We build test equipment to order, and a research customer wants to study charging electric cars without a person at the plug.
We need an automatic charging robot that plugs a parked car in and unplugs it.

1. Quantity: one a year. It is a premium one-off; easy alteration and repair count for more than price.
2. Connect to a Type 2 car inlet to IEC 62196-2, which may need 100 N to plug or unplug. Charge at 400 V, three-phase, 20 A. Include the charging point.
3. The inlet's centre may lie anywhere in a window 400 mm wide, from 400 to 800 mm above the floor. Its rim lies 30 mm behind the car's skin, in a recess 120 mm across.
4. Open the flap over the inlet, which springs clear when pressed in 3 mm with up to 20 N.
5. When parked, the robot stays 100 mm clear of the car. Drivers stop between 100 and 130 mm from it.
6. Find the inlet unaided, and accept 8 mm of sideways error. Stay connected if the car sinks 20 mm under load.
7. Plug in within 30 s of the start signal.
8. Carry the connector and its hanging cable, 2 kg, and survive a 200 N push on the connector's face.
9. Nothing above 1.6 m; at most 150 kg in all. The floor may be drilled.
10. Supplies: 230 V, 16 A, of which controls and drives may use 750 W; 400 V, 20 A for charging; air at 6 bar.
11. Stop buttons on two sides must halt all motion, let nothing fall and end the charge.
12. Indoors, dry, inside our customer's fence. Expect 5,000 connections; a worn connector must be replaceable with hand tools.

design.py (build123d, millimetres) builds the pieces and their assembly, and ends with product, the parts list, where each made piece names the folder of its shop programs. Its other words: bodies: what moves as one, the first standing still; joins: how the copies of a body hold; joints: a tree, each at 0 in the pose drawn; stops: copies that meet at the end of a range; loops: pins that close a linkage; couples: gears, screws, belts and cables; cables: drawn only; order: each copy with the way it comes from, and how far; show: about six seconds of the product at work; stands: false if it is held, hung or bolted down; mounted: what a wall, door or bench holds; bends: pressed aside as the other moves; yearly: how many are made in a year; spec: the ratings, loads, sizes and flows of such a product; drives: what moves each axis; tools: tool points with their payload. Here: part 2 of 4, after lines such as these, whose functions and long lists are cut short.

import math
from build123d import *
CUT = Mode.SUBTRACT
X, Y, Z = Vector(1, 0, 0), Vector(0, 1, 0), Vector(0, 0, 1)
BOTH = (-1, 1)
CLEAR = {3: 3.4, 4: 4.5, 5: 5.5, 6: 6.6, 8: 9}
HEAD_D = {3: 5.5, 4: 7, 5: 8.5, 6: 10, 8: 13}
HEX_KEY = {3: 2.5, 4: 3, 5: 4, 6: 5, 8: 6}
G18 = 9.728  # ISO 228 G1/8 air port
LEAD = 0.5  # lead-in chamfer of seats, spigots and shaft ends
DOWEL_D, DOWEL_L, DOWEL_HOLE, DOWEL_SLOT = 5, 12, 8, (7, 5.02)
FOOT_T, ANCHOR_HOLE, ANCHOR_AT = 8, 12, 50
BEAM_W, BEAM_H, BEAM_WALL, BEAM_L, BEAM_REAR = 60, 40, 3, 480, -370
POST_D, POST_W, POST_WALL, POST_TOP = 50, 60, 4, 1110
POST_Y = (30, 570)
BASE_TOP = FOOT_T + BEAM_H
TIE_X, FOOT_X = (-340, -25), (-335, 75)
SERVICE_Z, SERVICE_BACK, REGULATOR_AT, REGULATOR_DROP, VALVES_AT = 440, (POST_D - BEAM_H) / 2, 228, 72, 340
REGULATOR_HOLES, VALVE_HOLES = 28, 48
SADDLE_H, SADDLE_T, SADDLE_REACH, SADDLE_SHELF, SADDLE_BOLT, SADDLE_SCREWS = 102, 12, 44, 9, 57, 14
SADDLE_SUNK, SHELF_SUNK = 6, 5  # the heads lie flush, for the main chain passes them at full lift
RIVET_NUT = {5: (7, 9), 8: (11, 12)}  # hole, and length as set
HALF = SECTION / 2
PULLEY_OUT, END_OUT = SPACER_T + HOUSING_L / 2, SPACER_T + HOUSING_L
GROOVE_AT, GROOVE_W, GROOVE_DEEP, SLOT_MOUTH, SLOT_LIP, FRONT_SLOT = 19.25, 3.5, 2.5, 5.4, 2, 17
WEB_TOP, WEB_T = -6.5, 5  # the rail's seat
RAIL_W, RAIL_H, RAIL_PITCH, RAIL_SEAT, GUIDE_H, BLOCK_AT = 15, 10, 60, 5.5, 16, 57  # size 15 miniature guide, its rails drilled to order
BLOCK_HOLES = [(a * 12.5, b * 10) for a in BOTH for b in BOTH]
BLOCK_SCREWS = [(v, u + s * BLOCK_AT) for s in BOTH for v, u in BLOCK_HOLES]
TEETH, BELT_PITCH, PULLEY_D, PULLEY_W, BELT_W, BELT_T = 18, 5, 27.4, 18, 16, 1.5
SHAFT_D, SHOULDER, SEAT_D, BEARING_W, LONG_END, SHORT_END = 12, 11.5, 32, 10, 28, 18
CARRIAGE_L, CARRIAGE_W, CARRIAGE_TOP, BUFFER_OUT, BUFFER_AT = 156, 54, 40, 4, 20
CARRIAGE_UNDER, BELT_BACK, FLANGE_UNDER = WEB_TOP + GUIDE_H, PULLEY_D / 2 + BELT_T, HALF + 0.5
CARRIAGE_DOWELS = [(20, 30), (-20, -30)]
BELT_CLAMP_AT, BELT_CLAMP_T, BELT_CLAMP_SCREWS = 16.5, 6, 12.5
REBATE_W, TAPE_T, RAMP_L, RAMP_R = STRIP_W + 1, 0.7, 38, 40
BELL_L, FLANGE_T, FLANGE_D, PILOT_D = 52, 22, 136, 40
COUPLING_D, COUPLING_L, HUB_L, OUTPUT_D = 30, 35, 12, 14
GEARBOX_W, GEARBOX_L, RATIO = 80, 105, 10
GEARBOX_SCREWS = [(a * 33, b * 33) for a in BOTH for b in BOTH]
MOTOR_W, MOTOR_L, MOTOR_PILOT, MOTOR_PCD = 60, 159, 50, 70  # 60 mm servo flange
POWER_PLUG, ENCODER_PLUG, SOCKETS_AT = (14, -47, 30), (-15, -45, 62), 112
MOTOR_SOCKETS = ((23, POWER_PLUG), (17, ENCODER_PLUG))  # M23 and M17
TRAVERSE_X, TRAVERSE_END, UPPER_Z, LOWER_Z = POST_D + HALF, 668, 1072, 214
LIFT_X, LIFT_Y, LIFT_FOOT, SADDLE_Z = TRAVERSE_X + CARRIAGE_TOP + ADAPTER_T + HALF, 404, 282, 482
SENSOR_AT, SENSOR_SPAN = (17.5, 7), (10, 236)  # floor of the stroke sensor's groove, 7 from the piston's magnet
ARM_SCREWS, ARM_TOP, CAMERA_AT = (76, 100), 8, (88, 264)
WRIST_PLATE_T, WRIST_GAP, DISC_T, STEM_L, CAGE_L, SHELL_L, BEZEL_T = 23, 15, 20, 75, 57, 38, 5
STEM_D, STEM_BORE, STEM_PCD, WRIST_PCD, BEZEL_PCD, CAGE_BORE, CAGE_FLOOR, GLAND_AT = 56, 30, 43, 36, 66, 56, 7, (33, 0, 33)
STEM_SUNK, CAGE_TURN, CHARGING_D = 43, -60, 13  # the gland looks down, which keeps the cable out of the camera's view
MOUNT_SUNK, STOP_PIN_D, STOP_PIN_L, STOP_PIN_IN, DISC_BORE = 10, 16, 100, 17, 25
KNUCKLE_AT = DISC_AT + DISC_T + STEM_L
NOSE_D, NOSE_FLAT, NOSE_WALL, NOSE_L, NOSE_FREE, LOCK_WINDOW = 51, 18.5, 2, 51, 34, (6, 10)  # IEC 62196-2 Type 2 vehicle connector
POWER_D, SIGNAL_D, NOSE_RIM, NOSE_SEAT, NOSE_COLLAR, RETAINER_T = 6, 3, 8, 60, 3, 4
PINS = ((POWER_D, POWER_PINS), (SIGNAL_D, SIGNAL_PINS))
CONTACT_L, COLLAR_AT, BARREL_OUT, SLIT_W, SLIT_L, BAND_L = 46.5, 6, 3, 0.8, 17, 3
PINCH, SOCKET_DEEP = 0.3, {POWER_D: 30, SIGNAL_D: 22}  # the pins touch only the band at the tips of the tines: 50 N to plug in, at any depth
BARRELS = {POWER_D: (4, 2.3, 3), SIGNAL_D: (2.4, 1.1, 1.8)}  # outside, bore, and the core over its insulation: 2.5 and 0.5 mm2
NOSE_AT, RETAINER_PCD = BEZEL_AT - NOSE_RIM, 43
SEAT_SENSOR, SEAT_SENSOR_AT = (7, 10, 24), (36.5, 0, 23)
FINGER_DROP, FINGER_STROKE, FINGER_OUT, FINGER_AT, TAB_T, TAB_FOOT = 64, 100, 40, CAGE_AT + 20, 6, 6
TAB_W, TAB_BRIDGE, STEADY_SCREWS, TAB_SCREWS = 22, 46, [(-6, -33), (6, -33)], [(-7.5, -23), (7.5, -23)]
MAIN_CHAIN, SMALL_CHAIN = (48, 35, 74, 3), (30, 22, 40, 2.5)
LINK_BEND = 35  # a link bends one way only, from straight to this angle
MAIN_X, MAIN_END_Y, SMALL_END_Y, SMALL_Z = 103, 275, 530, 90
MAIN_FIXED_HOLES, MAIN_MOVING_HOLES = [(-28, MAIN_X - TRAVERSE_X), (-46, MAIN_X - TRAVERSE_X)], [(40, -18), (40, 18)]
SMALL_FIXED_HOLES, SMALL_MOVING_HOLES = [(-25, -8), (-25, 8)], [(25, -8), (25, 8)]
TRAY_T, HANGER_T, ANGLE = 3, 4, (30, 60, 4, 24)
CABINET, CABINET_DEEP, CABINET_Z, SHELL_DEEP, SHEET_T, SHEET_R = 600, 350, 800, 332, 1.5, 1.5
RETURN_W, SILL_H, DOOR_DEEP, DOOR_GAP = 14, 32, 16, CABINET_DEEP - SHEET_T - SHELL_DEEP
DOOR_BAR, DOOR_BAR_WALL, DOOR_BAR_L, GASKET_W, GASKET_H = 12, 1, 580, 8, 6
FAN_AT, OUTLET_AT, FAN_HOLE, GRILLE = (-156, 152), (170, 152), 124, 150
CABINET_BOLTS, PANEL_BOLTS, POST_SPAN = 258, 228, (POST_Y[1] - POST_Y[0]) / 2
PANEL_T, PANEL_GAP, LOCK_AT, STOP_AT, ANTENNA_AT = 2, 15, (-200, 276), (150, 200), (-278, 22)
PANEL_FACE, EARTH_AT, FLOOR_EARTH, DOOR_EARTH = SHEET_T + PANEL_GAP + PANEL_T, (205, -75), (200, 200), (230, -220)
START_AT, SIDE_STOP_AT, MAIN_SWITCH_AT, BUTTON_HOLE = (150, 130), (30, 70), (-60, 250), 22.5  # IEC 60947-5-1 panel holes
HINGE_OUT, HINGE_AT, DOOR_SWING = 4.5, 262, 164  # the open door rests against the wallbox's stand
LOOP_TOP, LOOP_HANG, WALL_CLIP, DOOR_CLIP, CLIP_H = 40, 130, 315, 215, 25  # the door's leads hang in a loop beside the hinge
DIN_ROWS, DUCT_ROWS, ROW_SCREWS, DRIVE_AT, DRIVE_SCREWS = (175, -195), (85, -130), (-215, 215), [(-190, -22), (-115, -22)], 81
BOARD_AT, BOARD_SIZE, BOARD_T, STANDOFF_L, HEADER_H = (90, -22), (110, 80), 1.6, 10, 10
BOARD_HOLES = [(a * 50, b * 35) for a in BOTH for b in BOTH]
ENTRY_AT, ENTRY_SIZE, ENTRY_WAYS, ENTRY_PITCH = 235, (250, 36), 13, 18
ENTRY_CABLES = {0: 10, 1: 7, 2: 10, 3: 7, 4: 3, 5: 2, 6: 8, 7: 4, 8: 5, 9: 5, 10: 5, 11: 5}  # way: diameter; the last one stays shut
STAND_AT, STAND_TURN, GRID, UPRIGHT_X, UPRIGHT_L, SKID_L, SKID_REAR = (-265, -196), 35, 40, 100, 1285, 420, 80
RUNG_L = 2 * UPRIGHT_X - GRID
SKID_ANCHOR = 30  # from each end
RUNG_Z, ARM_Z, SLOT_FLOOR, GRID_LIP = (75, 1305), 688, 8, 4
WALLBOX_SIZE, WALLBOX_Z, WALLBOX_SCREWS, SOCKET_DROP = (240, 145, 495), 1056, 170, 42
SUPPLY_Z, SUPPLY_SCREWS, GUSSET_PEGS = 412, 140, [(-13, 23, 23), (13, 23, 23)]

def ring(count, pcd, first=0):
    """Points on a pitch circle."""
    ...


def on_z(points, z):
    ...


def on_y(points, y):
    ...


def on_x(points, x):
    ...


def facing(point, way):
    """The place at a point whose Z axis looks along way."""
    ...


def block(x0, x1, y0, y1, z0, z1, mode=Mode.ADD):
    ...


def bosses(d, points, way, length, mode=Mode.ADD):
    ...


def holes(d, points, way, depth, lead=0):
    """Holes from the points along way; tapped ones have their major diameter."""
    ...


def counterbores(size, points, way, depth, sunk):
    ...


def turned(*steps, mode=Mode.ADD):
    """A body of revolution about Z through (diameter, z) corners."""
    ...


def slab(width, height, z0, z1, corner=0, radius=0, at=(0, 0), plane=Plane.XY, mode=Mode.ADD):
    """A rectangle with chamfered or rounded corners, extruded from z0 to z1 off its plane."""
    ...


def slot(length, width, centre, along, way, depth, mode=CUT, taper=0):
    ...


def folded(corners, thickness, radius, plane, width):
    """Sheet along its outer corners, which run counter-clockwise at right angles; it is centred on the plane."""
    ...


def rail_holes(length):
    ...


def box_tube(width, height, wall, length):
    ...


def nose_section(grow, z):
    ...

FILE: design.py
def make_bezel():
    """Its flat clocks the connector."""
    with BuildPart() as bezel:
        bosses(74, [(0, 0, 0)], Z, BEZEL_T)
        extrude(nose_section(NOSE_COLLAR + 0.15, 0), BEZEL_T, dir=Z, mode=CUT)
        holes(CLEAR[3], on_z(ring(4, BEZEL_PCD, 45), 0), Z, BEZEL_T)
    return bezel.part


def make_connector_nose():
    """A thin shroud round seven free sleeves: the inlet's insulator slides between them, and the car's lock pin enters a window."""
    root, floor, sleeve_end = NOSE_L - NOSE_FREE, NOSE_L - NOSE_FREE - 1, NOSE_L - 1
    with BuildPart() as nose:
        turned((NOSE_SEAT - 0.2, 0), (NOSE_SEAT - 0.2, 3), (57.6, 3), (57.6, 5.2), (NOSE_SEAT - 0.2, 5.2), (NOSE_SEAT - 0.2, NOSE_RIM))
        loft([nose_section(*step) for step in ((NOSE_COLLAR, NOSE_RIM), (NOSE_COLLAR, NOSE_RIM + BEZEL_T), (0, root), (0, NOSE_L - 2.5), (-1.4, NOSE_L))], ruled=True)
        extrude(nose_section(-NOSE_WALL, floor), NOSE_L, dir=Z, mode=CUT)
        for turn in (-90, 0, 90):
            slab(*LOCK_WINDOW, -NOSE_D, 0, radius=1, at=(0, NOSE_L - 12), plane=Plane((0, 0, 0), X.rotate(Axis.Z, turn), -Y.rotate(Axis.Z, turn)), mode=CUT)
        for pin, points in PINS:
            with Locations(*on_z(points, sleeve_end - 1)):
                Cone(pin / 2 + 2.4, pin / 2 + 1.7, 1, align=(Align.CENTER, Align.CENTER, Align.MIN))
            bosses(pin + 4.8, on_z(points, floor), Z, sleeve_end - 1 - floor)
            holes(pin + 3.8, on_z(points, 0), Z, COLLAR_AT + 2.1)
            holes(pin + 2.6, on_z(points, 0), Z, CONTACT_L + 0.5)
            holes(pin + 0.6, on_z(points, sleeve_end), -Z, 5, 0.9)
        holes(3, on_z(ring(3, RETAINER_PCD, 30), 0), Z, 11)
    return nose.part


def make_contact_retainer():
    """Its tubes bear on the contacts' collars and cover their crimps"""
    with BuildPart() as retainer:
        bosses(NOSE_SEAT - 0.2, [(0, 0, 0)], Z, RETAINER_T)
        for pin, points in PINS:
            bosses(pin + 3.6, on_z(points, 0), Z, RETAINER_T + COLLAR_AT)
            holes(BARRELS[pin][0] + 0.6, on_z(points, 0), Z, RETAINER_T + COLLAR_AT)
        holes(CLEAR[3], on_z(ring(3, RETAINER_PCD, 30), 0), Z, RETAINER_T)
    return retainer.part


def contact(pin):
    """Socket of four thin tines, relieved behind its contact band, with seal groove, collar and crimp barrel."""
    d, (barrel, wire, core) = pin + 2, BARRELS[pin]
    with BuildPart() as socket:
        turned((barrel, -BARREL_OUT), (barrel, COLLAR_AT), (pin + 3.6, COLLAR_AT), (pin + 3.6, COLLAR_AT + 2), (d + 0.4, COLLAR_AT + 2), (d + 0.4, 10), (pin + 0.6, 10),
               (pin + 0.6, 11.6), (d + 0.4, 11.6), (d + 0.4, 13), (d, 14), (d, CONTACT_L - 0.3), (d - 0.6, CONTACT_L))
        holes(pin - PINCH, [(0, 0, CONTACT_L)], -Z, BAND_L, LEAD)
        holes(pin + 0.4, [(0, 0, CONTACT_L - BAND_L)], -Z, SOCKET_DEEP[pin] - BAND_L)
        holes(wire, [(0, 0, -BARREL_OUT)], Z, BARREL_OUT + COLLAR_AT)
        holes(core, [(0, 0, -BARREL_OUT)], Z, 2)
        for across in ((2 * d, SLIT_W), (SLIT_W, 2 * d)):
            slab(*across, CONTACT_L - SLIT_L, CONTACT_L, mode=CUT)
    return socket.part


def make_power_contact():
    return contact(POWER_D)


def make_signal_contact():
    return contact(SIGNAL_D)


def make_finger_tab():
    """Reaches from the stem's cup round the cage's collar, so the finger doesn't load the knuckle."""
    shoulder, foot, under = FINGER_AT - KNUCKLE_AT, -FINGER_DROP - TAB_W / 2, -TAB_BRIDGE - TAB_T
    inside = [(-TAB_BRIDGE, TAB_T), (under, shoulder - TAB_T)]
    with BuildPart() as tab:
        with BuildSketch(Plane.YZ) as side:
            Polygon((-19, 0), (-19, TAB_T), inside[0], (-TAB_BRIDGE, shoulder + TAB_FOOT), (foot, shoulder + TAB_FOOT), (foot, shoulder - TAB_T), inside[1], (under, 0), align=None)
            fillet([v for v in side.vertices() if (round(v.X), round(v.Y)) in inside], 3.2)
        extrude(amount=TAB_W / 2, both=True)
        holes(12.1, [(0, -FINGER_DROP, shoulder)], Z, TAB_FOOT)  # ISO 6432 nose M12 x 1.25
        holes(15.25, [(0, -FINGER_DROP, shoulder)], -Z, TAB_T)
        holes(CLEAR[3], on_z(TAB_SCREWS, 0), Z, TAB_T)
    return tab.part


def make_finger_steady():
    with BuildPart() as lug:
        block(-TAB_W / 2, TAB_W / 2, -FINGER_DROP - TAB_W / 2, -29, -TAB_T, 0)
        block(-TAB_W / 2, TAB_W / 2, -FINGER_DROP - TAB_W / 2, -40, 0, TAB_FOOT)
        holes(15.25, [(0, -FINGER_DROP, -TAB_T)], Z, TAB_T + TAB_FOOT)
        holes(CLEAR[3], on_z(STEADY_SCREWS, 0), -Z, TAB_T)
    return lug.part


# ---- Chain supports

def make_chain_tray():
    """In the axes of the main chain's fixed end."""
    half = MAIN_CHAIN[2] / 2
    with BuildPart() as tray:
        folded([(22, half + 6), (0, half + 6), (0, -half)], TRAY_T, TRAY_T, Plane.YZ.offset(80), 280)
        holes(CLEAR[5], on_y(MAIN_FIXED_HOLES, 0), Y, TRAY_T)
    return tray.part


def make_chain_angle():
    foot, height, wall, length = ANGLE
    with BuildPart() as angle:
        block(0, foot, 0, wall, -length / 2, length / 2)
        block(0, wall, 0, height, -length / 2, length / 2)
        holes(4, [(0, SMALL_Z - BASE_TOP + z, 0) for _, z in SMALL_FIXED_HOLES], X, wall)
    return angle.part


HANGER_AT = Vector(LIFT_X + GEARBOX_W / 2, LIFT_Y + HALF + BELL_L + FLANGE_T / 2, LIFT_FOOT - PULLEY_OUT)


def make_chain_hanger():
    """Hangs from the lift's flange and draws the small chain"""
    x, y = SMALL_END_Y - HANGER_AT.Y, SMALL_Z - HANGER_AT.Z
    with BuildPart() as hanger:
        with BuildSketch() as outline:
            Polygon((-11, 26), (-11, -40), (x + 14, y + 40), (x + 14, y - 20), (x + 38, y - 20), (x + 38, y + 50), (11, -30), (11, 26), align=None)
            fillet(outline.vertices(), 4)
        extrude(amount=HANGER_T)
        holes(CLEAR[4], [(0, s * 15, 0) for s in BOTH], Z, HANGER_T)
        holes(4, [(x + along, y + across, 0) for along, across in SMALL_MOVING_HOLES], Z, HANGER_T)
    return hanger.part


# ---- Cabinet

def make_cabinet_shell():
    half, fan = CABINET / 2, FAN_HOLE / 2
    with BuildPart() as shell:
        folded([(RETURN_W - half, SHELL_DEEP), (-half, SHELL_DEEP), (-half, 0), (half, 0), (half, SHELL_DEEP), (half - RETURN_W, SHELL_DEEP)],
               SHEET_T, SHEET_R, Plane.XZ, CABINET - 2 * SHEET_T)
        for s, (y, z) in zip(BOTH, (OUTLET_AT, FAN_AT)):
            block(s * half, s * (half - SHEET_T), y - fan, y + fan, z - fan, z + fan, CUT)
        holes(CLEAR[8], [(a * POST_SPAN, b * y, 0) for a in BOTH for b in BOTH for y in (CABINET_BOLTS, PANEL_BOLTS)], Z, SHEET_T)
        holes(BUTTON_HOLE, on_x((SIDE_STOP_AT, MAIN_SWITCH_AT), -half), X, SHEET_T)
    return shell.part


def cabinet_lid():
    """Roof and floor: the outside lies at Y = 0, and the sill is bent towards +Y."""
    sill = CABINET - 2 * RETURN_W - 1
    slab(CABINET, SHELL_DEEP, -SHEET_T, 0, radius=SHEET_R + SHEET_T, at=(0, SHELL_DEEP / 2), plane=Plane.XZ)
    block(-sill / 2 - 2, sill / 2 + 2, 0, SHEET_T, SHELL_DEEP - 5, SHELL_DEEP, CUT)
    folded([(SILL_H, SHELL_DEEP), (0, SHELL_DEEP), (0, SHELL_DEEP - 20)], SHEET_T, SHEET_R, Plane.YZ, sill)


def make_cabinet_floor():
    with BuildPart() as floor:
        cabinet_lid()
        slab(*ENTRY_SIZE, -SHEET_T, 0, radius=6, at=(0, ENTRY_AT), plane=Plane.XZ, mode=CUT)
        holes(5, on_y([FLOOR_EARTH], 0), Y, SHEET_T)
        holes(5.4, [(LOCK_AT[0], CABINET / 2 - LOCK_AT[1], SHELL_DEEP)], -Z, SHEET_T)
    return floor.part


def make_cabinet_roof():
    with BuildPart() as roof:
        cabinet_lid()
        holes(10.5, [(-ANTENNA_AT[0], 0, ANTENNA_AT[1])], Y, SHEET_T)
        holes(5.4, [(-LOCK_AT[0], CABINET / 2 - LOCK_AT[1], SHELL_DEEP)], -Z, SHEET_T)
    return roof.part


def make_cabinet_door():
    with BuildPart() as door:
        slab(CABINET, CABINET, -DOOR_DEEP, 0)
        fillet(door.edges().group_by(Axis.Z)[-1], SHEET_R + SHEET_T)
        offset(amount=-SHEET_T, openings=door.faces().sort_by(Axis.Z)[0])
        with GridLocations(CABINET, CABINET, 2, 2):
            Box(8, 8, 2 * DOOR_DEEP, mode=CUT)
        holes(CLEAR[4], [(LOCK_AT[0], s * LOCK_AT[1], 0) for s in BOTH], -Z, SHEET_T)
        holes(5, [(*DOOR_EARTH, 0)], -Z, SHEET_T)
        holes(BUTTON_HOLE, on_z((STOP_AT, START_AT), 0), -Z, SHEET_T)
    return door.part


def make_door_bar():
    """Four of them stiffen the door and carry its seal"""
    with BuildPart() as bar:
        box_tube(DOOR_BAR, DOOR_BAR, DOOR_BAR_WALL, DOOR_BAR_L)
    return bar.part


def make_door_sleeve():
    """Stops the door's screws when the seal is squeezed"""
    return make_ring(14, CLEAR[4], DOOR_GAP)


def make_mounting_panel():
    with BuildPart() as panel:
        slab(568, 490, 0, PANEL_T, radius=5)
        holes(CLEAR[8], [(a * POST_SPAN, b * PANEL_BOLTS, 0) for a in BOTH for b in BOTH], Z, PANEL_T)
        holes(5.4, [(x, y, 0) for x in ROW_SCREWS for y in DIN_ROWS + DUCT_ROWS] + [(x, y + s * DRIVE_SCREWS, 0) for x, y in DRIVE_AT for s in BOTH], Z, PANEL_T)
        holes(CLEAR[5], [(*EARTH_AT, 0)], Z, PANEL_T)
        holes(4.2, [(BOARD_AT[0] + x, BOARD_AT[1] + y, 0) for x, y in BOARD_HOLES], Z, PANEL_T)
    return panel.part


def make_interface_board():
    with BuildPart() as board:
        slab(*BOARD_SIZE, 0, BOARD_T)
        holes(3.2, on_z(BOARD_HOLES, 0), Z, BOARD_T)
    return board.part


# ---- Wallbox stand

def slotted_bar(length, cells=(0,)):
    """Slot 8 profile on the 40 mm grid; cells: where its cores lie along Y."""
    with BuildPart() as bar:
        slab(GRID, GRID * len(cells), 0, length, radius=4)
        faces = [Pos(0, y) * Rot(0, 0, a) for y in cells for a in (0, 180)] + [Pos(0, cells[0]) * Rot(0, 0, -90), Pos(0, cells[-1]) * Rot(0, 0, 90)]
        side = [(GRID / 2, 4.1), (GRID / 2 - GRID_LIP, 4.1), (GRID / 2 - GRID_LIP, 10), (11.5, 10), (SLOT_FLOOR, 6.6)]
        with BuildSketch():
            with Locations(*faces):
                Polygon(*side, *[(x, -y) for x, y in reversed(side)], align=None)
            with Locations(*[(0, y) for y in cells]):
                Circle(3.4)
            with GridLocations(30, GRID * len(cells) - 10, 2, 2):
                RectangleRounded(5.5, 5.5, 1.5)
            if len(cells) > 1:
                RectangleRounded(34, 15, 2)
        extrude(amount=length, mode=CUT)
    return bar.part


ARM_CELLS = (-GRID / 2, GRID / 2)
RUNG_BOLTS = RUNG_Z + tuple(ARM_Z + y for y in ARM_CELLS)
BOX_BOLTS = [WALLBOX_Z + s * WALLBOX_SCREWS for s in BOTH] + [SUPPLY_Z + s * SUPPLY_SCREWS for s in BOTH]


def make_stand_upright():
    with BuildPart() as upright:
        add(slotted_bar(UPRIGHT_L))
        holes(8, [(0, 0, 0)], Z, 24)
        for s in BOTH:
            counterbores(8, [(s * GRID / 2, 0, z - GRID) for z in RUNG_BOLTS], X * -s, GRID, GRID_LIP)
        counterbores(6, [(0, GRID / 2, z - GRID) for z in BOX_BOLTS], -Y, GRID, GRID_LIP)
    return upright.part


def stand_rung(cells):
    with BuildPart() as rung:
        add(slotted_bar(RUNG_L, cells))
        for z, way in ((0, Z), (RUNG_L, -Z)):
            holes(8, [(0, y, z) for y in cells], way, 24)
    return rung.part


def make_stand_rung():
    return stand_rung((0,))


def make_stand_arm():
    return stand_rung(ARM_CELLS)


def make_stand_skid():
    """Anchored to the floor like the robot's foot plates, against the push and pull on the wallbox's plug."""
    with BuildPart() as skid:
        add(slotted_bar(SKID_L))
        counterbores(8, [(0, -GRID / 2, SKID_REAR)], Y, GRID, GRID_LIP)
        counterbores(8, [(0, GRID / 2, z) for z in (SKID_ANCHOR, SKID_L - SKID_ANCHOR)], -Y, GRID, GRID_LIP)  # M8 floor anchors
    return skid.part


# ---- Bought parts

def make_screw(size, length):
    with BuildPart() as screw:
        turned((size, -length), (size, 0), (HEAD_D[size], 0), (HEAD_D[size], size))
        with BuildSketch(Plane.XY.offset(size)):
            RegularPolygon(HEX_KEY[size] / 2, 6, major_radius=False)
        extrude(amount=-0.55 * size, mode=CUT)
    return screw.part


def make_ring(outside, bore, length):
    """Washers, bearing rings, spacers, dowels and the like."""
    with BuildPart() as part:
        bosses(outside, [(0, 0, 0)], Z, length)
        if bore:
            holes(bore, [(0, 0, 0)], Z, length)
    return part.part


def hexagon(flats, z0, z1):
    with BuildSketch(Plane.XY.offset(z0), mode=Mode.PRIVATE) as outline:
        RegularPolygon(flats / 2, 6, major_radius=False)
    extrude(outline.sketch, z1 - z0, dir=Z)


def make_nut(size, flats, height):
    with BuildPart() as nut:
        hexagon(flats, 0, height)
        holes(size, [(0, 0, 0)], Z, height)
    return nut.part


def make_clinch_nut():
    with BuildPart() as nut:
        turned((5.4, -0.9), (5.4, 0), (7.9, 0), (7.9, 2))
        holes(4, [(0, 0, 2)], -Z, 3)
    return nut.part


def make_button_screw():
    with BuildPart() as screw:
        turned((8, -20), (8, 0), (14, 0), (14, 0.8), (11, 3.2), (7, 4.4))
        with BuildSketch(Plane.XY.offset(4.4)):
            RegularPolygon(2.5, 6, major_radius=False)
        extrude(amount=-2.6, mode=CUT)
    return screw.part


def make_rivet_nut(size):
    """Flush rivet nut, without the bulge that forms behind the wall"""
    return make_ring(RIVET_NUT[size][0], size, RIVET_NUT[size][1])


def make_earth_stud():
    with BuildPart() as stud:
        bosses(5, [(0, 0, 0)], Z, 12)
    return stud.part


def make_slot_nut(size, width, length, height):
    with BuildPart() as nut:
        slab(width, length, -height, 0)
        holes(size, [(0, 0, 0)], -Z, height)
    return nut.part


def make_o_ring(bore, cord):
    with BuildPart() as seal:
        Torus((bore + cord) / 2, cord / 2)
    return seal.part


def make_circlip(groove):
    with BuildPart() as clip:
        add(make_ring(groove, groove - 6, 1.2))
        block(-3, 3, 0, groove, 0, 1.2, CUT)
    return clip.part


def make_key(size):
    with BuildPart() as key:
        slot(10, size, (0, 0, 0), Z, Y, size, Mode.ADD)
    return key.part


def rail_section(z0, z1, play=0, mode=Mode.ADD):
    side = [(RAIL_W / 2 + play, 0), (RAIL_W / 2 + play, 6), (RAIL_W / 2 - 1.2 + play, 7.2), (RAIL_W / 2 + play, 8.4), (RAIL_W / 2 + play, RAIL_H + play)]
    with BuildSketch(Plane.XY.offset(z0), mode=Mode.PRIVATE) as section:
        Polygon(*side, *[(-x, y) for x, y in reversed(side)], align=None)
    extrude(section.sketch, z1 - z0, dir=Z, mode=mode)


def make_rail(length):
    with BuildPart() as rail:
        rail_section(2, length - 2)
        counterbores(3, [(0, RAIL_H, z) for z in rail_holes(length)], -Y, RAIL_H, RAIL_H - RAIL_SEAT)
    return rail.part


def make_runner_block():
    with BuildPart() as runner:
        block(-16, 16, 4, GUIDE_H, -21, 21)
        rail_section(-21, 21, 0.03, CUT)
        holes(3, on_y(BLOCK_HOLES, GUIDE_H), -Y, 5)
    return runner.part


def make_belt(length):
    """An open length whose two ends meet in the carriage's clamps, drawn closed and without its teeth"""
    with BuildPart() as belt:
        for d, mode in ((2 * BELT_BACK, Mode.ADD), (PULLEY_D, CUT)):
            slot(length + 2 * PULLEY_OUT + d, d, (-BELT_W / 2, 0, length / 2), Z, X, BELT_W, mode)
    return belt.part


def make_magnet_tape(length):
    with BuildPart() as tape:
        slab((REBATE_W - FRONT_SLOT) / 2, TAPE_T, 0, length)
    return tape.part


def jaws(z0, z1, angles, mode):
    with BuildSketch(Plane.XY.offset(z0), mode=Mode.PRIVATE) as claws:
        with Locations(*[Rot(0, 0, a) for a in angles]):
            Polygon((9.5, -5), (19, -10), (19, 10), (9.5, 5), align=None)
        if mode == Mode.ADD:
            Circle(COUPLING_D / 2, mode=Mode.INTERSECT)
    extrude(claws.sketch, z1 - z0, dir=Z, mode=mode)


def make_coupling_hub(bore, key, angle):
    with BuildPart() as hub:
        add(make_ring(COUPLING_D, bore, HUB_L))
        block(-key / 2, key / 2, 0, bore / 2 + key / 2 - 0.2, 0, HUB_L, CUT)
        jaws(HUB_L, COUPLING_L - HUB_L - 1, (angle, angle + 180), Mode.ADD)
    return hub.part


def make_phasing_hub():
    """Keyless slit hub: it turns freely on its stub until the lift stands plumb on both carriages, and its M4 screw is then drawn tight."""
    with BuildPart() as hub:
        turned((COUPLING_D, 0), *[(COUPLING_D - deep, z + up) for z in (2, 5.5, 9) for deep, up in ((0, 0), (1, 0), (1, 1), (0, 1))], (COUPLING_D, HUB_L))
        holes(OUTPUT_D, [(0, 0, 0)], Z, HUB_L)
        block(0, COUPLING_D, -0.5, 0.5, 0, HUB_L, CUT)
        holes(7.4, [(10.5, 4, HUB_L / 2)], Y, COUPLING_D / 2)
        with Locations(facing((10.5, 4, HUB_L / 2), Y)):
            add(make_screw(4, 10))
        jaws(HUB_L, COUPLING_L - HUB_L - 1, (90, 270), Mode.ADD)
    return hub.part


def make_coupling_spider():
    with BuildPart() as spider:
        bosses(COUPLING_D, [(0, 0, HUB_L)], Z, COUPLING_L - 2 * HUB_L)
        jaws(HUB_L, COUPLING_L - HUB_L, (0, 90, 180, 270), CUT)
        holes(OUTPUT_D + 1, [(0, 0, 0)], Z, COUPLING_L)
    return spider.part


def seam(width, corner, z):
    """The joint between two castings of a square case."""
    with BuildSketch(Plane.XY.offset(z), mode=Mode.PRIVATE) as line:
        Rectangle(width - 1, width - 1)
        chamfer(line.vertices(), corner)
        inside = line.face()
        Rectangle(width + 2, width + 2)
        add(inside, mode=CUT)
    extrude(line.sketch, 0.8, dir=Z, mode=CUT)


def make_gearbox_case():
    with BuildPart() as case:
        slab(GEARBOX_W, GEARBOX_W, 0, 72, corner=2)
        slab(GEARBOX_W + 6, GEARBOX_W + 6, 72, 80, corner=4)
        slab(GEARBOX_W + 12, GEARBOX_W + 12, 80, GEARBOX_L - 6, corner=6)
        slab(GEARBOX_W + 2, GEARBOX_W + 2, GEARBOX_L - 6, GEARBOX_L, corner=3)
        bosses(PILOT_D - 0.04, [(0, 0, 0)], -Z, 3)
        seam(GEARBOX_W, 2, 38)
        holes(8, [(0, -GEARBOX_W / 2, 64)], Y, 1)  # plug over the clamp hub's screw
        for x, y in GEARBOX_SCREWS:
            block(x * 0.7, x * 1.3, y * 0.7, y * 1.3, 8, 38, CUT)
        holes(CLEAR[6], on_z(GEARBOX_SCREWS, 0), Z, 8)
        holes(10.6, on_z(GEARBOX_SCREWS, 8), Z, GEARBOX_L)
        turned((20.1, -3), (20.1, 24), (55, 24), (55, 52), (28.1, 52), (28.1, GEARBOX_L - 4), (MOTOR_PILOT, GEARBOX_L - 4), (MOTOR_PILOT, GEARBOX_L), mode=CUT)
        holes(5, on_z(ring(4, MOTOR_PCD, 45), GEARBOX_L), -Z, 14)
    return case.part


def make_gearbox_carrier():
    """Keyed output shaft and carrier, with three planets at their pitch diameter."""
    tip = LONG_END + COUPLING_L - 2 * HUB_L - BELL_L - FLANGE_T
    with BuildPart() as carrier:
        turned((OUTPUT_D - 1, tip), (OUTPUT_D, tip + LEAD), (OUTPUT_D, -4), (20, -4), (20, 24.1), (52, 24.1), (52, 33))
        slot(10, 5, (0, 4, tip + 7), Z, Y, 5, Mode.ADD)
        bosses(24, on_z(ring(3, 30.2), 33), Z, 18.9)
    return carrier.part


def make_gearbox_sun():
    with BuildPart() as sun:
        turned((6, 34), (6, 54), (28, 54), (28, GEARBOX_L - 6))
        holes(OUTPUT_D, [(0, 0, GEARBOX_L)], -Z, 31)
    return sun.part


def make_motor_housing():
    screws = ring(4, MOTOR_PCD, 45)
    with BuildPart() as motor:
        slab(MOTOR_W, MOTOR_W, 0, 82, corner=1.5)
        slab(MOTOR_W + 4, MOTOR_W + 4, 82, MOTOR_L, corner=3)
        seam(MOTOR_W + 4, 3, 100)
        holes(2.5, [(MOTOR_W / 2 + 2, s * 20, 94) for s in BOTH], -X, 1)
        for x, y in screws:
            block(x * 0.78, x * 1.4, y * 0.78, y * 1.4, 10, 82, CUT)
        for s in BOTH:
            block(s * (MOTOR_W / 2 - 1.5), s * MOTOR_W, -7, 7, 14, MOTOR_L, CUT)
        bosses(MOTOR_PILOT - 0.04, [(0, 0, 0)], -Z, 3)
        slab(58, 32, SOCKETS_AT, 146, radius=8, at=(0, -46))  # angled sockets for power and encoder
        holes(CLEAR[5], on_z(screws, 0), Z, MOTOR_L)
        turned((14.1, -3), (14.1, 12), (46, 12), (46, 150), mode=CUT)
        for d, (x, y, _) in MOTOR_SOCKETS:
            holes(d, [(x, y, SOCKETS_AT)], Z, 10)
    return motor.part


def make_motor_rotor(stack):
    with BuildPart() as rotor:
        turned((OUTPUT_D, -30), (OUTPUT_D, 12.1), (20, 12.1), (20, 20), (29, 20), (29, 20 + stack), (12, 20 + stack), (12, 149.9))
    return rotor.part


def make_motor_plug(socket, cable):
    d, (*_, foot) = socket
    with BuildPart() as plug:
        turned((d - 2, foot), (d, foot + 2), (d, foot + 18), (d + 5, foot + 20), (d + 5, foot + 42), (d + 1, foot + 44), (d + 1, SOCKETS_AT), (d, SOCKETS_AT), (d, SOCKETS_AT + 8))
        holes(cable, [(0, 0, foot)], Z, 12)
    return plug.part


def chain_plate(size, sides, centre, far, outer):
    """One layer of a link's side plates: round about its pivot at centre, and running on to far."""
    _, height, width, wall = size
    for s in sides:
        start = s * (width / 2 - (wall - 0.1 if outer else 2 * wall))
        bosses(height, [(centre, 0, start)], Z * s, wall - 0.1)
        block(centre, far, -height / 2, height / 2, start, start + s * (wall - 0.1))


def chain_pins(size, centre):
    """The pivot pins, each with a stop peg beside it."""
    _, height, width, wall = size
    for s in BOTH:
        inside = s * (width / 2 - 2 * wall)
        bosses(round(height / 3) - 0.2, [(centre, 0, inside)], Z * s, 2 * wall - 0.6)
        holes(round(height / 8), [(centre, 0, s * width / 2)], Z * -s, wall)
        bosses(round(height / 7), [(centre + height / 3, 0, inside)], Z * s, 1.5 * wall)

def chain_eyes(size):
    """The pivots' holes, and the blind arcs in which the pegs run: their ends stop a link when it is straight and at its least radius."""
    _, height, width, wall = size
    holes(round(height / 3), [(0, 0, -width / 2)], Z, width)
    with BuildSketch(mode=Mode.PRIVATE) as track:
        with BuildLine(mode=Mode.PRIVATE) as path:
            CenterArc((0, 0), height / 3, 0, -LINK_BEND)
        SlotArc(path.edge(), round(height / 7) + 0.1)
    extrude(track.sketch, (width - wall) / 2 + 0.3, both=True, mode=CUT)


def make_chain_link(size):
    pitch, height, width, wall = size
    gap, inside = height / 4, width / 2 - 2 * wall
    with BuildPart() as link:
        for s in BOTH:
            block(gap, pitch - gap, -height / 2, height / 2, s * inside, s * width / 2)
            holes(height + 0.6, [(0, 0, 0)], Z * s, inside + wall + 0.1)
            holes(height + 0.6, [(pitch, 0, s * width / 2)], Z * -s, wall + 0.1)
        chain_plate(size, BOTH, 0, gap + 1, True)
        chain_plate(size, BOTH, pitch, pitch - gap - 1, False)
        chain_pins(size, pitch)
        chain_eyes(size)
        for s in BOTH:
            block(0.3 * pitch, 0.7 * pitch, s * height / 2, s * (height / 2 - wall), -inside, inside)
    return link.part


def make_chain_end(size, screws, clear):
    """The end bracket lies on the side of its screws: behind the first pivot, or beyond the last."""
    pitch, height, width, wall = size
    way = 1 if screws[0][0] > 0 else -1
    near, far = way * (height / 2 + 1), way * (pitch + 7)
    with BuildPart() as end:
        chain_plate(size, BOTH, 0, far, way > 0)
        block(near, far, way * height / 2, way * (height / 2 - wall), -width / 2, width / 2)
        if way > 0:
            chain_eyes(size)
        else:
            chain_pins(size, 0)
        holes(clear, on_y(screws, way * height / 2), Y * -way, wall)
    return end.part


def make_limit_switch():
    with BuildPart() as switch:
        block(0, GROOVE_DEEP, -GROOVE_W / 2, GROOVE_W / 2, -14, 14)
    return switch.part


def make_stroke_sensor():
    with BuildPart() as sensor:
        block(0, 6, -GROOVE_W / 2, GROOVE_W / 2, *SENSOR_SPAN)
    return sensor.part


def make_seat_sensor():
    """Looks past the bezel, and switches when the inlet's rim is as near as it is with the connector home."""
    high, wide, long = SEAT_SENSOR
    with BuildPart() as sensor:
        slab(wide, long, 0, high, radius=1.5, plane=Plane.YZ)
        holes(CLEAR[3], [(0, 0, 0)], X, high)
        holes(4, [(high - 3, 0, long / 2)], -Z, 0.5)
    return sensor.part


def make_cable_tie(*lines):
    """Drawn round these lines of the hanging loop."""
    def loop(grow):
        ways = [X.rotate(Axis.Z, turn) for turn in range(0, 360, 20)]
        return [max((Vector(side, -out) + way * (d / 2 + grow) for side, out, d in lines), key=way.dot) for way in ways]
    with BuildPart() as tie:
        with BuildSketch():
            Polygon(*loop(1.2), align=None)
            with Locations(loop(2.5)[0]):
                Rectangle(4, 5)
            Polygon(*loop(0.15), align=None, mode=CUT)
        extrude(amount=1.8, both=True)
    return tie.part


def make_air_elbow():
    """G1/8 elbow with a throttle, for 6 mm tube."""
    with BuildPart() as elbow:
        turned((G18, -6), (G18, 0), (13, 0), (13, 18), (6, 18), (6, 21), (9, 21), (9, 25))
        hexagon(13, 0, 4)
        bosses(10.5, [(0, 0, 11)], X, 22)
        holes(4, [(0, 0, -6)], Z, 19)
        holes(4, [(0, 0, 11)], X, 22)
        holes(6, [(10, 0, 11)], X, 12)
    return elbow.part


def make_small_elbow():
    """M5 elbow with a throttle that acts both ways, for 6 mm tube."""
    with BuildPart() as elbow:
        turned((5, -3), (5, 0), (8, 0), (8, 14), (3, 14), (3, 17), (6, 17), (6, 20))
        bosses(9, [(0, 0, 8)], X, 18)
        holes(6, [(8, 0, 8)], X, 10)
    return elbow.part


def make_mount_plate(size):
    """The tapped steel end that is vulcanised to a rubber mount."""
    d, thread, _ = size
    with BuildPart() as plate:
        turned((thread + 4, WRIST_GAP - 6), (thread + 4, WRIST_GAP - 2), (d, WRIST_GAP - 2), (d, WRIST_GAP))
        holes(thread, [(0, 0, WRIST_GAP)], -Z, 6)
    return plate.part


def make_wrist_mount(size):
    d, thread, stud = size
    with BuildPart() as mount:
        turned((thread, -stud), (thread, 0), (d, 0), (d, WRIST_GAP - 2))
        holes(thread + 4, [(0, 0, WRIST_GAP)], -Z, 8)
    return mount.part


def make_stop_pin():
    with BuildPart() as pin:
        bosses(STOP_PIN_D, [(0, 0, 0)], Z, STOP_PIN_L)
        chamfer(pin.edges().filter_by(GeomType.CIRCLE), STOP_PIN_D / 10)
    return pin.part


def make_coding_resistor():
    with BuildPart() as resistor:
        block(-1.5, 1.5, -3.5, 3.5, -3, 0)
    return resistor.part


def make_gland():
    with BuildPart() as gland:
        turned((20, -6), (20, 0), (21, 0), (21, 16), (16, 21))
        hexagon(22, 0, 5)
        holes(CHARGING_D, [(0, 0, -6)], Z, 27)
    return gland.part


def make_camera():
    with BuildPart() as camera:
        block(-39, 39, 0, 58, -24, 24)
        chamfer(camera.edges(), 1)
        block(-34, -18, 38, 52, -56, -24)  # network plug
        holes(25.4, [(-8, 30, 24)], -Z, 6)  # C-mount
        with Locations(facing((-33, 58, 0), Y)):
            add(make_screw(3, 6))
        holes(3, [(x - CAMERA_AT[0], 0, 0) for x in ARM_SCREWS], Y, 8)
    return camera.part


def make_lens():
    with BuildPart() as lens:
        turned((25.4, -4), (25.4, 0), (42, 0), (42, 9), (38, 9), (38, 12), (41, 12), (41, 22), (36, 22), (36, 34), (38, 34), (38, 46))
        turned((24, 41), (33, 46), mode=CUT)
        for z in (17, 38):  # thumb screws that lock iris and focus
            bosses(2, [(-17, 0, z)], -X, 6)
            bosses(4, [(-22, 0, z)], -X, 3)
    return lens.part


FINGER_SPAN = FINGER_STROKE + 46
FINGER_PORTS = [(7.5, 0, 5 - FINGER_SPAN), (7.5, 0, -12)]


def make_finger_barrel():
    """ISO 6432 cylinder of 10 mm bore; its front shoulder lies on Z = 0."""
    rear = -FINGER_SPAN
    with BuildPart() as barrel:
        turned((12, rear - 12), (12, rear), (15, rear), (15, rear + 18), (11.3, rear + 18), (11.3, -18), (15, -18), (15, 0), (12, 0), (12, 12))
        holes(10, [(0, 0, -18)], -Z, FINGER_STROKE + 10)
        holes(4.06, [(0, 0, -18)], Z, 30)
        holes(5, FINGER_PORTS, -X, 4)
    return barrel.part


def make_finger_rod():
    with BuildPart() as rod:
        turned((9.94, 18 - FINGER_SPAN), (9.94, 28 - FINGER_SPAN), (4, 28 - FINGER_SPAN), (4, FINGER_OUT - 12), (9.5, FINGER_OUT - 12), (9.5, FINGER_OUT - 3), (6, FINGER_OUT))
    return rod.part


def make_finger_switch():
    """On the barrel, over the piston when it is back"""
    with BuildPart() as switch:
        bosses(13, [(0, 0, 26 - FINGER_SPAN)], Z, 8)
        block(0, 11, -2.5, 2.5, 24 - FINGER_SPAN, 46 - FINGER_SPAN)
        holes(11.3, [(0, 0, 0)], -Z, FINGER_SPAN)
    return switch.part


def make_regulator():
    """Filter-regulator; the back of its bracket lies on X = 0."""
    with BuildPart() as unit:
        with Locations((24, 0, 0)):
            Box(42, 42, 40)
        block(0, 3, -21, 21, -12, REGULATOR_DROP)
        block(0, 3, -36, 36, REGULATOR_DROP - 12, REGULATOR_DROP + 12)
        bosses(34, [(24, 0, -20)], -Z, 72)
        for way in (X, -X, Y, -Y):  # sight windows in the bowl's guard
            slot(40, 8, Vector(24, 0, -58) + way * 15, Z, way, 3)
        bosses(10, [(24, 0, -92)], -Z, 12)
        bosses(28, [(24, 0, 20)], Z, 30)
        holes(CLEAR[5], [(0, s * REGULATOR_HOLES, REGULATOR_DROP) for s in BOTH], X, 3)
    return unit.part


def make_valve_block():
    with BuildPart() as valves:
        block(0, 3, -56, 56, -12, 12)
        block(0, 14, -40, 40, -35, 35)
        for k in range(-2, 3):
            block(14, 32, 16 * k - 7.5, 16 * k + 7.5, -30, 45)
        holes(CLEAR[5], [(0, s * VALVE_HOLES, 0) for s in BOTH], X, 3)
    return valves.part


def make_filter(depth):
    """Louvred grille with its filter, or with filter and fan, behind the wall."""
    with BuildPart() as grille:
        slab(GRILLE, GRILLE, 0, 14, radius=6)
        fillet(grille.edges().group_by(Axis.Z)[-1], 4)
        slab(FAN_HOLE, FAN_HOLE, -depth, 0)
        slab(FAN_HOLE - 8, FAN_HOLE - 8, -depth, 6, radius=20, mode=CUT)
        for k in range(11):
            block(-66, 66, 11 * k - 66, 11 * k - 61, 5, 14, CUT)
        for s in BOTH:
            block(s * 18, s * 66, 55, 60, 5, 14, CUT)
        slab(20, 26, 10, 16, radius=3, at=(0, 57))  # the catch that opens it
    return grille.part


def make_din_rail():
    """EN 60715 top-hat rail, 35 x 7.5."""
    with BuildPart() as rail:
        block(-230, 230, -13.5, 13.5, 0, 7.5)
        block(-230, 230, -17.5, 17.5, 6.5, 7.5)
        block(-230, 230, -12.5, 12.5, 1, 7.5, CUT)
        holes(CLEAR[4], [(x, 0, 0) for x in ROW_SCREWS], Z, 1)
    return rail.part


def make_duct():
    with BuildPart() as duct:
        block(-230, 230, -15, 15, 0, 50)
        block(-230, 230, -13.5, 13.5, 2, 50, CUT)
        with Locations((0, 0, 35)):
            with GridLocations(30, 1, 15, 1):
                Box(8, 30, 30, mode=CUT)
        holes(CLEAR[4], [(x, 0, 0) for x in ROW_SCREWS], Z, 2)
    return duct.part


# Switchgear on the rails: row, place along it, width, height, depth
SWITCHGEAR = {"Power supply": (0, -160, 60, 125, 110), "Controller": (0, -50, 110, 100, 75), "Vision computer": (0, 60, 60, 130, 120),
              "Network switch": (0, 125, 30, 110, 80), "Radio link": (0, 175, 35, 100, 80), "Breaker": (1, -170, 36, 85, 70),
              "Contactor": (1, -105, 45, 80, 85), "Safety relay": (1, -40, 45, 90, 110), "Terminal row": (1, 90, 150, 55, 45)}


def make_switchgear(name):
    width, height, depth = SWITCHGEAR[name][2:]
    with BuildPart() as unit:
        slab(width, height, -4, depth - 15, corner=1)
        slab(width, height - 24, depth - 15, depth, corner=1)
        block(-width, width, -17.5, 17.5, -1, 0, CUT)
        block(-width, width, -15, 15, -4, 0, CUT)
    return unit.part


def make_servo_drive():
    with BuildPart() as drive:
        slab(55, 174, 0, 3)
        slab(55, 148, 3, 160, corner=2)
        for k in range(6):
            block(17, 28, -74, 74, 15 + 14 * k, 23 + 14 * k, CUT)
        holes(CLEAR[4], [(0, s * DRIVE_SCREWS, 0) for s in BOTH], Z, 3)
    return drive.part


def entry_x(way):
    return (way - (ENTRY_WAYS - 1) / 2) * ENTRY_PITCH


def make_entry_grommet():
    with BuildPart() as grommet:
        slab(ENTRY_SIZE[0] + 8, ENTRY_SIZE[1] + 8, 0, 5, radius=10, plane=Plane.XZ)
        slab(ENTRY_SIZE[0] + 0.4, ENTRY_SIZE[1] + 0.4, -6, 0, radius=6.2, plane=Plane.XZ)
        for way, d in ENTRY_CABLES.items():
            holes(d, [(entry_x(way), -5, 0)], Y, 11)
    return grommet.part


def make_door_gasket():
    """Drawn at its free height: the shut door squeezes it by a quarter."""
    with BuildPart() as gasket:
        for s, mode in ((1, Mode.ADD), (-1, CUT)):
            side = DOOR_BAR_L + 1 + s * GASKET_W
            slab(side, side, -GASKET_H / 2, GASKET_H / 2, radius=7 + s * GASKET_W / 2, mode=mode)
    return gasket.part


def make_earth_lug():
    with BuildPart() as lug:
        add(make_ring(10, 5.3, 1))
        block(4, 14, -2.5, 2.5, 0, 1)
        bosses(5, [(12, 0, 0)], Z, 10)
    return lug.part


def make_cable_clip():
    """Its stalk holds the door's leads clear of the case's rim and of the seal"""
    with BuildPart() as clip:
        slab(22, 22, 0, 2, radius=3)
        slab(5, 8, 2, CLIP_H)
        slot(12, 8, (0, -4, CLIP_H), X, Y, 8, Mode.ADD)
        slot(8.2, 4.2, (0, -4, CLIP_H), X, Y, 8)
    return clip.part


def make_hinge_leaf(way):
    """Half of a weld-on lift-off hinge: -1 has the pin, 1 the socket."""
    with BuildPart() as leaf:
        bosses(8, [(HINGE_OUT, 0, 0)], Y * way, 22)
        block(0, 4, 0, way * 22, way * 1.5, way * 12)
        bosses(4 if way < 0 else 4.1, [(HINGE_OUT, 0, 0)], Y, 14, Mode.ADD if way < 0 else CUT)
    return leaf.part


def make_stop_button():
    with BuildPart() as button:
        turned((20, -40), (20, -12), (22, -12), (22, 0), (30, 0), (30, 8), (22, 8), (22, 14), (40, 14), (40, 22), (30, 27))
    return button.part


def make_start_button():
    with BuildPart() as button:
        turned((20, -40), (20, -12), (22, -12), (22, 0), (30, 0), (30, 10), (24, 10), (24, 9))
    return button.part


def make_main_switch():
    with BuildPart() as switch:
        turned((20, -40), (20, -12), (22, -12), (22, 0), (48, 0), (48, 14))
        slab(12, 48, 14, 32, radius=3)
        holes(7, [(-6, 16, 23)], X, 12)  # for a padlock
    return switch.part


def make_antenna():
    with BuildPart() as antenna:
        turned((10, -12), (10, 0), (22, 0), (22, 16), (46, 16), (46, 22), (40, 25))
    return antenna.part


def make_gusset():
    """Angle bracket of the profile system, with its corner on the X axis."""
    with BuildPart() as gusset:
        with BuildSketch(Plane.YZ):
            Polygon((0, 0), (40, 0), (40, 6), (6, 40), (0, 40), align=None)
        extrude(amount=19, both=True)
        for way, seat in ((Z, Y * 24), (Y, Z * 24)):
            holes(CLEAR[6], [seat], way, 6)
            holes(12, [seat + way * 6], way, 34)
        holes(4, GUSSET_PEGS, -Y - Z, 6)
    return gusset.part


def make_gusset_cover():
    """Its pegs are pushed into the bracket's slope."""
    with BuildPart() as cover:
        with BuildSketch(Plane.YZ):
            with BuildLine():
                Line((40, 6), (6, 40))
                RadiusArc((6, 40), (40, 6), 40)
            make_face()
        extrude(amount=19, both=True)
        bosses(4.1, GUSSET_PEGS, -Y - Z, 5)
    return cover.part


def make_profile_cap(cells):
    with BuildPart() as cap:
        slab(GRID, GRID * len(cells), 0, 4, radius=4)
        bosses(8.1 if len(cells) > 1 else 6.9, [(0, y, 0) for y in cells], -Z, 10)
    return cap.part


def wallbox_form(inset):
    """The wallbox's bevelled body; its back lies on Y = 0."""
    width, depth, height = WALLBOX_SIZE
    with BuildPart() as form:
        with BuildSketch(Plane.YZ) as side:
            Polygon((0, inset - height / 2), (0, height / 2 - inset), (inset - depth, height / 2 - 8 - inset), (inset - depth, 8 + inset - height / 2), align=None)
            fillet(side.vertices().group_by(Axis.X)[0], 52 - inset)
        extrude(amount=width / 2 - inset, both=True)
        chamfer([e for e in form.edges() if abs(e.center().X) > 1 and e.center().Y < -1], 40 - 0.6 * inset)
        fillet([e for e in form.edges() if abs(e.center().X) > 1 and e.center().Y < -1], 10 - inset)
    return form.part


def make_wallbox_housing():
    with BuildPart() as housing:
        add(wallbox_form(3))
        holes(6, [(a * UPRIGHT_X, 0, b * WALLBOX_SCREWS) for a in BOTH for b in BOTH], -Y, 16)
        holes(70, [(0, -WALLBOX_SIZE[1], -SOCKET_DROP)], Y, 40)
    return housing.part


def make_wallbox_cover():
    width, depth, height = WALLBOX_SIZE
    with BuildPart() as cover:
        add(wallbox_form(0))
        add(wallbox_form(2.5), mode=CUT)
        with BuildSketch(Plane.XZ.offset(depth - 10)):
            Polygon((-64, -124), (64, -124), (72, 120), (-72, 120), align=None)
        extrude(amount=10, mode=CUT)
        slab(196, 390, -width, width, radius=14, plane=Plane.YZ, mode=CUT)
        slab(130, 100, 0, height, radius=6, mode=CUT)  # over the upper cable entry
    return cover.part


def make_wallbox_socket():
    """Type 2 outlet with its flap raised over the plug."""
    with BuildPart() as socket:
        turned((70, -37), (70, 0), (116, 0), (112, 6), (96, 8), (92, 22))
        with BuildSketch(Plane((0, 36, 14), X, (0, 1, 0.1))):
            with Locations((0, -48)):
                RectangleRounded(80, 104, 30)
        extrude(amount=12)
        holes(52, [(0, -6, 22)], -Z, 50)
    return socket.part


# Sections of the plug's grip: height, reach, slope, diameter
PLUG_GRIP = [(0, 24, 0, 56), (-2, 50, 10, 48), (-11, 84, 24, 52), (-29, 116, 38, 50), (-50, 139, 48, 40), (-67, 153, 55, 28)]
PLUG_RIBS = [(-49, 138, 48, 42), (-53.5, 142, 50, 39), (-58, 146, 52, 36), (-62.5, 149.5, 53, 33)]


def make_charging_plug():
    with BuildPart() as plug:
        for y, z, slope, d in PLUG_GRIP:
            with BuildSketch(Plane((0, y, z), X, Z.rotate(Axis.X, slope))):
                Circle(d / 2)
        loft()
        for y, z, slope, d in PLUG_RIBS:
            bosses(d, [(0, y, z)], Z.rotate(Axis.X, slope), 2.5)
        bosses(52, [(0, 0, -28)], Z, 52)
    return plug.part


def make_supply_box():
    """Feeds the wallbox through its own breaker and residual-current device."""
    with BuildPart() as box:
        with BuildSketch(Plane.YZ):
            Polygon((0, -182), (0, 182), (-160, 162), (-135, 10), (-105, 10), (-95, -182), align=None)
        extrude(amount=118, both=True)
        block(-112, 112, -170, -90, -176, 150, CUT)
        block(-90, 90, -112, -90, 40, 120)
        bosses(26, [(62, -90, -50)], -Y, 6)
        bosses(44, [(44, -71, -182)], -Z, 22)  # capped outlet
        bosses(56, [(44, -71, -204)], -Z, 14)
        holes(22, [(62, -90, -140)], Y, 20)
        holes(6, [(a * UPRIGHT_X, 0, b * SUPPLY_SCREWS) for a in BOTH for b in BOTH], -Y, 16)
    return box.part


def make_reset_button():
    with BuildPart() as button:
        turned((22, -20), (22, 0), (36, 0), (36, 8), (28, 10), (26, 16))
    return button.part


# ---- Where each copy lies, in the order of assembly. Threads on the axes and the head, the piston's too, get threadlocker

PLACES, BODIES, JOINS, JOINTS, COUPLES, LOOPS, BENDS = {}, {"frame": []}, [], [], [], [], []
HERE = Location()
ALONG_X, ALONG_Y, TO_FRONT = Plane.YZ.location, Plane((0, 0, 0), -X, Y).location, Plane.XZ.location  # Z along +x, +y and -y, with Y up
ACROSS = Plane((0, 0, 0), Z, -X).location  # in a module: Z along the pulley's shaft, towards the motor
FLIP = Rot(0, 180, 0)


class Bench:
    """A run of assembly steps, given in the axes of one subassembly."""

    def __init__(self, name, frame=HERE, body="frame"):
        self.name, self.frame, self.body, self.steps = name, frame, body, []

    def point(self, *at):
        return (self.frame * Pos(Vector(*at))).position

    def way(self, way):
        return self.point(way) - self.frame.position

    def aside(self, name, place=HERE, body=None):
        return Bench(f"{self.name} {name}", self.frame * place, body or self.body)

    def copy(self, piece, place, body=None):
        PLACES.setdefault(piece, []).append(self.frame * place)
        name = f"{piece}-{len(PLACES[piece])}"
        BODIES.setdefault(body or self.body, []).append(name)
        return name

    def step(self, names, way, travel):
        """way: the side that the copies come from, their path from their place outward, or how they are worked into place."""
        if isinstance(way, str):
            move = {"in_place": way}
        elif isinstance(way, list):
            move = {"path": [self.way(leg) for leg in way]}
        else:
            move = {"from": self.way(way), "travel": travel}
        self.steps.append({"put": names, **move})
        return names

    def put(self, piece, place=HERE, way=Z, travel=60, body=None, **joins):
        name, = self.step([self.copy(piece, place, body)], way, travel)
        for kind, others in joins.items():
            JOINS.extend([name, other, kind] for other in ([others] if isinstance(others, str) else others))
        return name

    def unit(self, parts, way, travel=60):
        return self.step([self.copy(*part) for part in parts], way, travel)

    def screws(self, size, length, seats, out, body=None, travel=0):
        """Cap screws with their heads on the seats, looking along out."""
        return self.unit([(f"Screw M{size}x{length}", facing(seat, out), body) for seat in seats], out, travel or length + 15)

    def dowels(self, points, out, host, body=None):
        names = self.unit([("Dowel", facing(Vector(p) - out * DOWEL_L / 2, out), body) for p in points], out, 20)
        JOINS.extend([name, host, "press"] for name in names)

    def rivet_nuts(self, size, points, out, host):
        for point in points:
            self.put(f"Rivet nut M{size}", facing(point, -out), out, 20, crimp=host)

    def earth(self, place, sheet=None):
        """A toothed washer and a lug on a face: under a screw, or under a nut on a stud in the sheet. Gives the lug's axes."""
        point = self.aside("earth", place)
        if sheet:
            point.put("Earth stud", Pos(0, 0, -SHEET_T), -Z, press=sheet)
        point.put("Toothed washer")
        point.put("Earth lug", Pos(0, 0, 0.6))
        point.put("Earth nut" if sheet else "Screw M5x10", Pos(0, 0, 1.6), Z, 70)
        self.steps += point.steps
        return point

    def take(self, other, way, travel=100):
        self.steps.append({"group": other.name, "steps": other.steps})
        self.step(["@" + other.name], way, travel)

    def joint(self, name, kind, moves, at, axis, **more):
        JOINTS.append({"name": name, "type": kind, "on": self.body, "moves": moves, "at": self.point(at), "axis": self.way(axis), **more})


def build_frame(site):
    """MIG fillet welds all round."""
    beams = []
    for y in POST_Y:
        feet = [site.put("Foot plate", Pos(x, y, 0)) for x in FOOT_X]
        beams.append(site.put("Base beam", Pos(BEAM_REAR, y, FOOT_T + BEAM_H / 2) * ALONG_X, weld=feet))
    inner = POST_Y[0] + POST_W / 2
    ties = [site.put("Base beam", Pos(x, inner, FOOT_T + BEAM_H / 2) * ALONG_Y, weld=beams) for x in TIE_X]
    posts = [site.put("Post", Pos(POST_D / 2, y, BASE_TOP), weld=beam) for y, beam in zip(POST_Y, beams)]
    site.rail = site.put("Service rail", Plane((POST_D / 2, inner, SERVICE_Z), -Z, Y).location, X, weld=posts)
    site.put("Chain angle", Pos(SMALL_PIVOTS[0].X - SMALL_CHAIN[1] / 2, SMALL_PIVOTS[0].Y - SMALL_FIXED_HOLES[0][0], BASE_TOP) * ALONG_Y, weld=ties[1])
    for y, post in zip(POST_Y, posts):
        site.rivet_nuts(8, [(0, y, CABINET_Z + s * z) for s in BOTH for z in (CABINET_BOLTS, PANEL_BOLTS)], -X, post)
        for z in (LOWER_Z, UPPER_Z):
            bolt = Vector(POST_D, y, z - HALF - SADDLE_BOLT)
            site.rivet_nuts(8, [bolt], X, post)
            site.put("Saddle", Pos(POST_D, y, z - HALF), X)
            seat = bolt + X * (SADDLE_T - SADDLE_SUNK)
            site.put("Washer", facing(seat, X), X)
            site.put("Button screw", facing(seat + X * 1.6, X), X)


def build_carriage(module, at, rider, guided):
    bench = module.aside("carriage", Pos(0, 0, at) * (HERE if guided else FLIP), rider)
    carriage = bench.put("Carriage")
    if guided:
        for s in BOTH:
            bench.put("Runner block", Pos(0, WEB_TOP, s * BLOCK_AT), -Y)
        bench.screws(3, 10, on_y(BLOCK_SCREWS, CARRIAGE_TOP - 24), Y, travel=40)
    for s in BOTH:
        bench.put("Belt clamp", Pos(0, BELT_BACK, s * BELT_CLAMP_AT) * ALONG_Y, -Y)
        bench.screws(3, 10, [(a * BELT_CLAMP_SCREWS, BELT_BACK - BELT_CLAMP_T, s * BELT_CLAMP_AT) for a in BOTH], -Y)
        bench.put("Buffer", facing((0, BUFFER_AT, s * (CARRIAGE_L / 2 - BUFFER_OUT)), Z * s), Z * s, glue=carriage)
    bench.put("Magnet", facing((14, BUFFER_AT, 0), X), X, glue=carriage)
    bench.dowels(on_y(CARRIAGE_DOWELS, CARRIAGE_TOP), Y, carriage)
    module.take(bench, -Z, at + CARRIAGE_L)
    return carriage
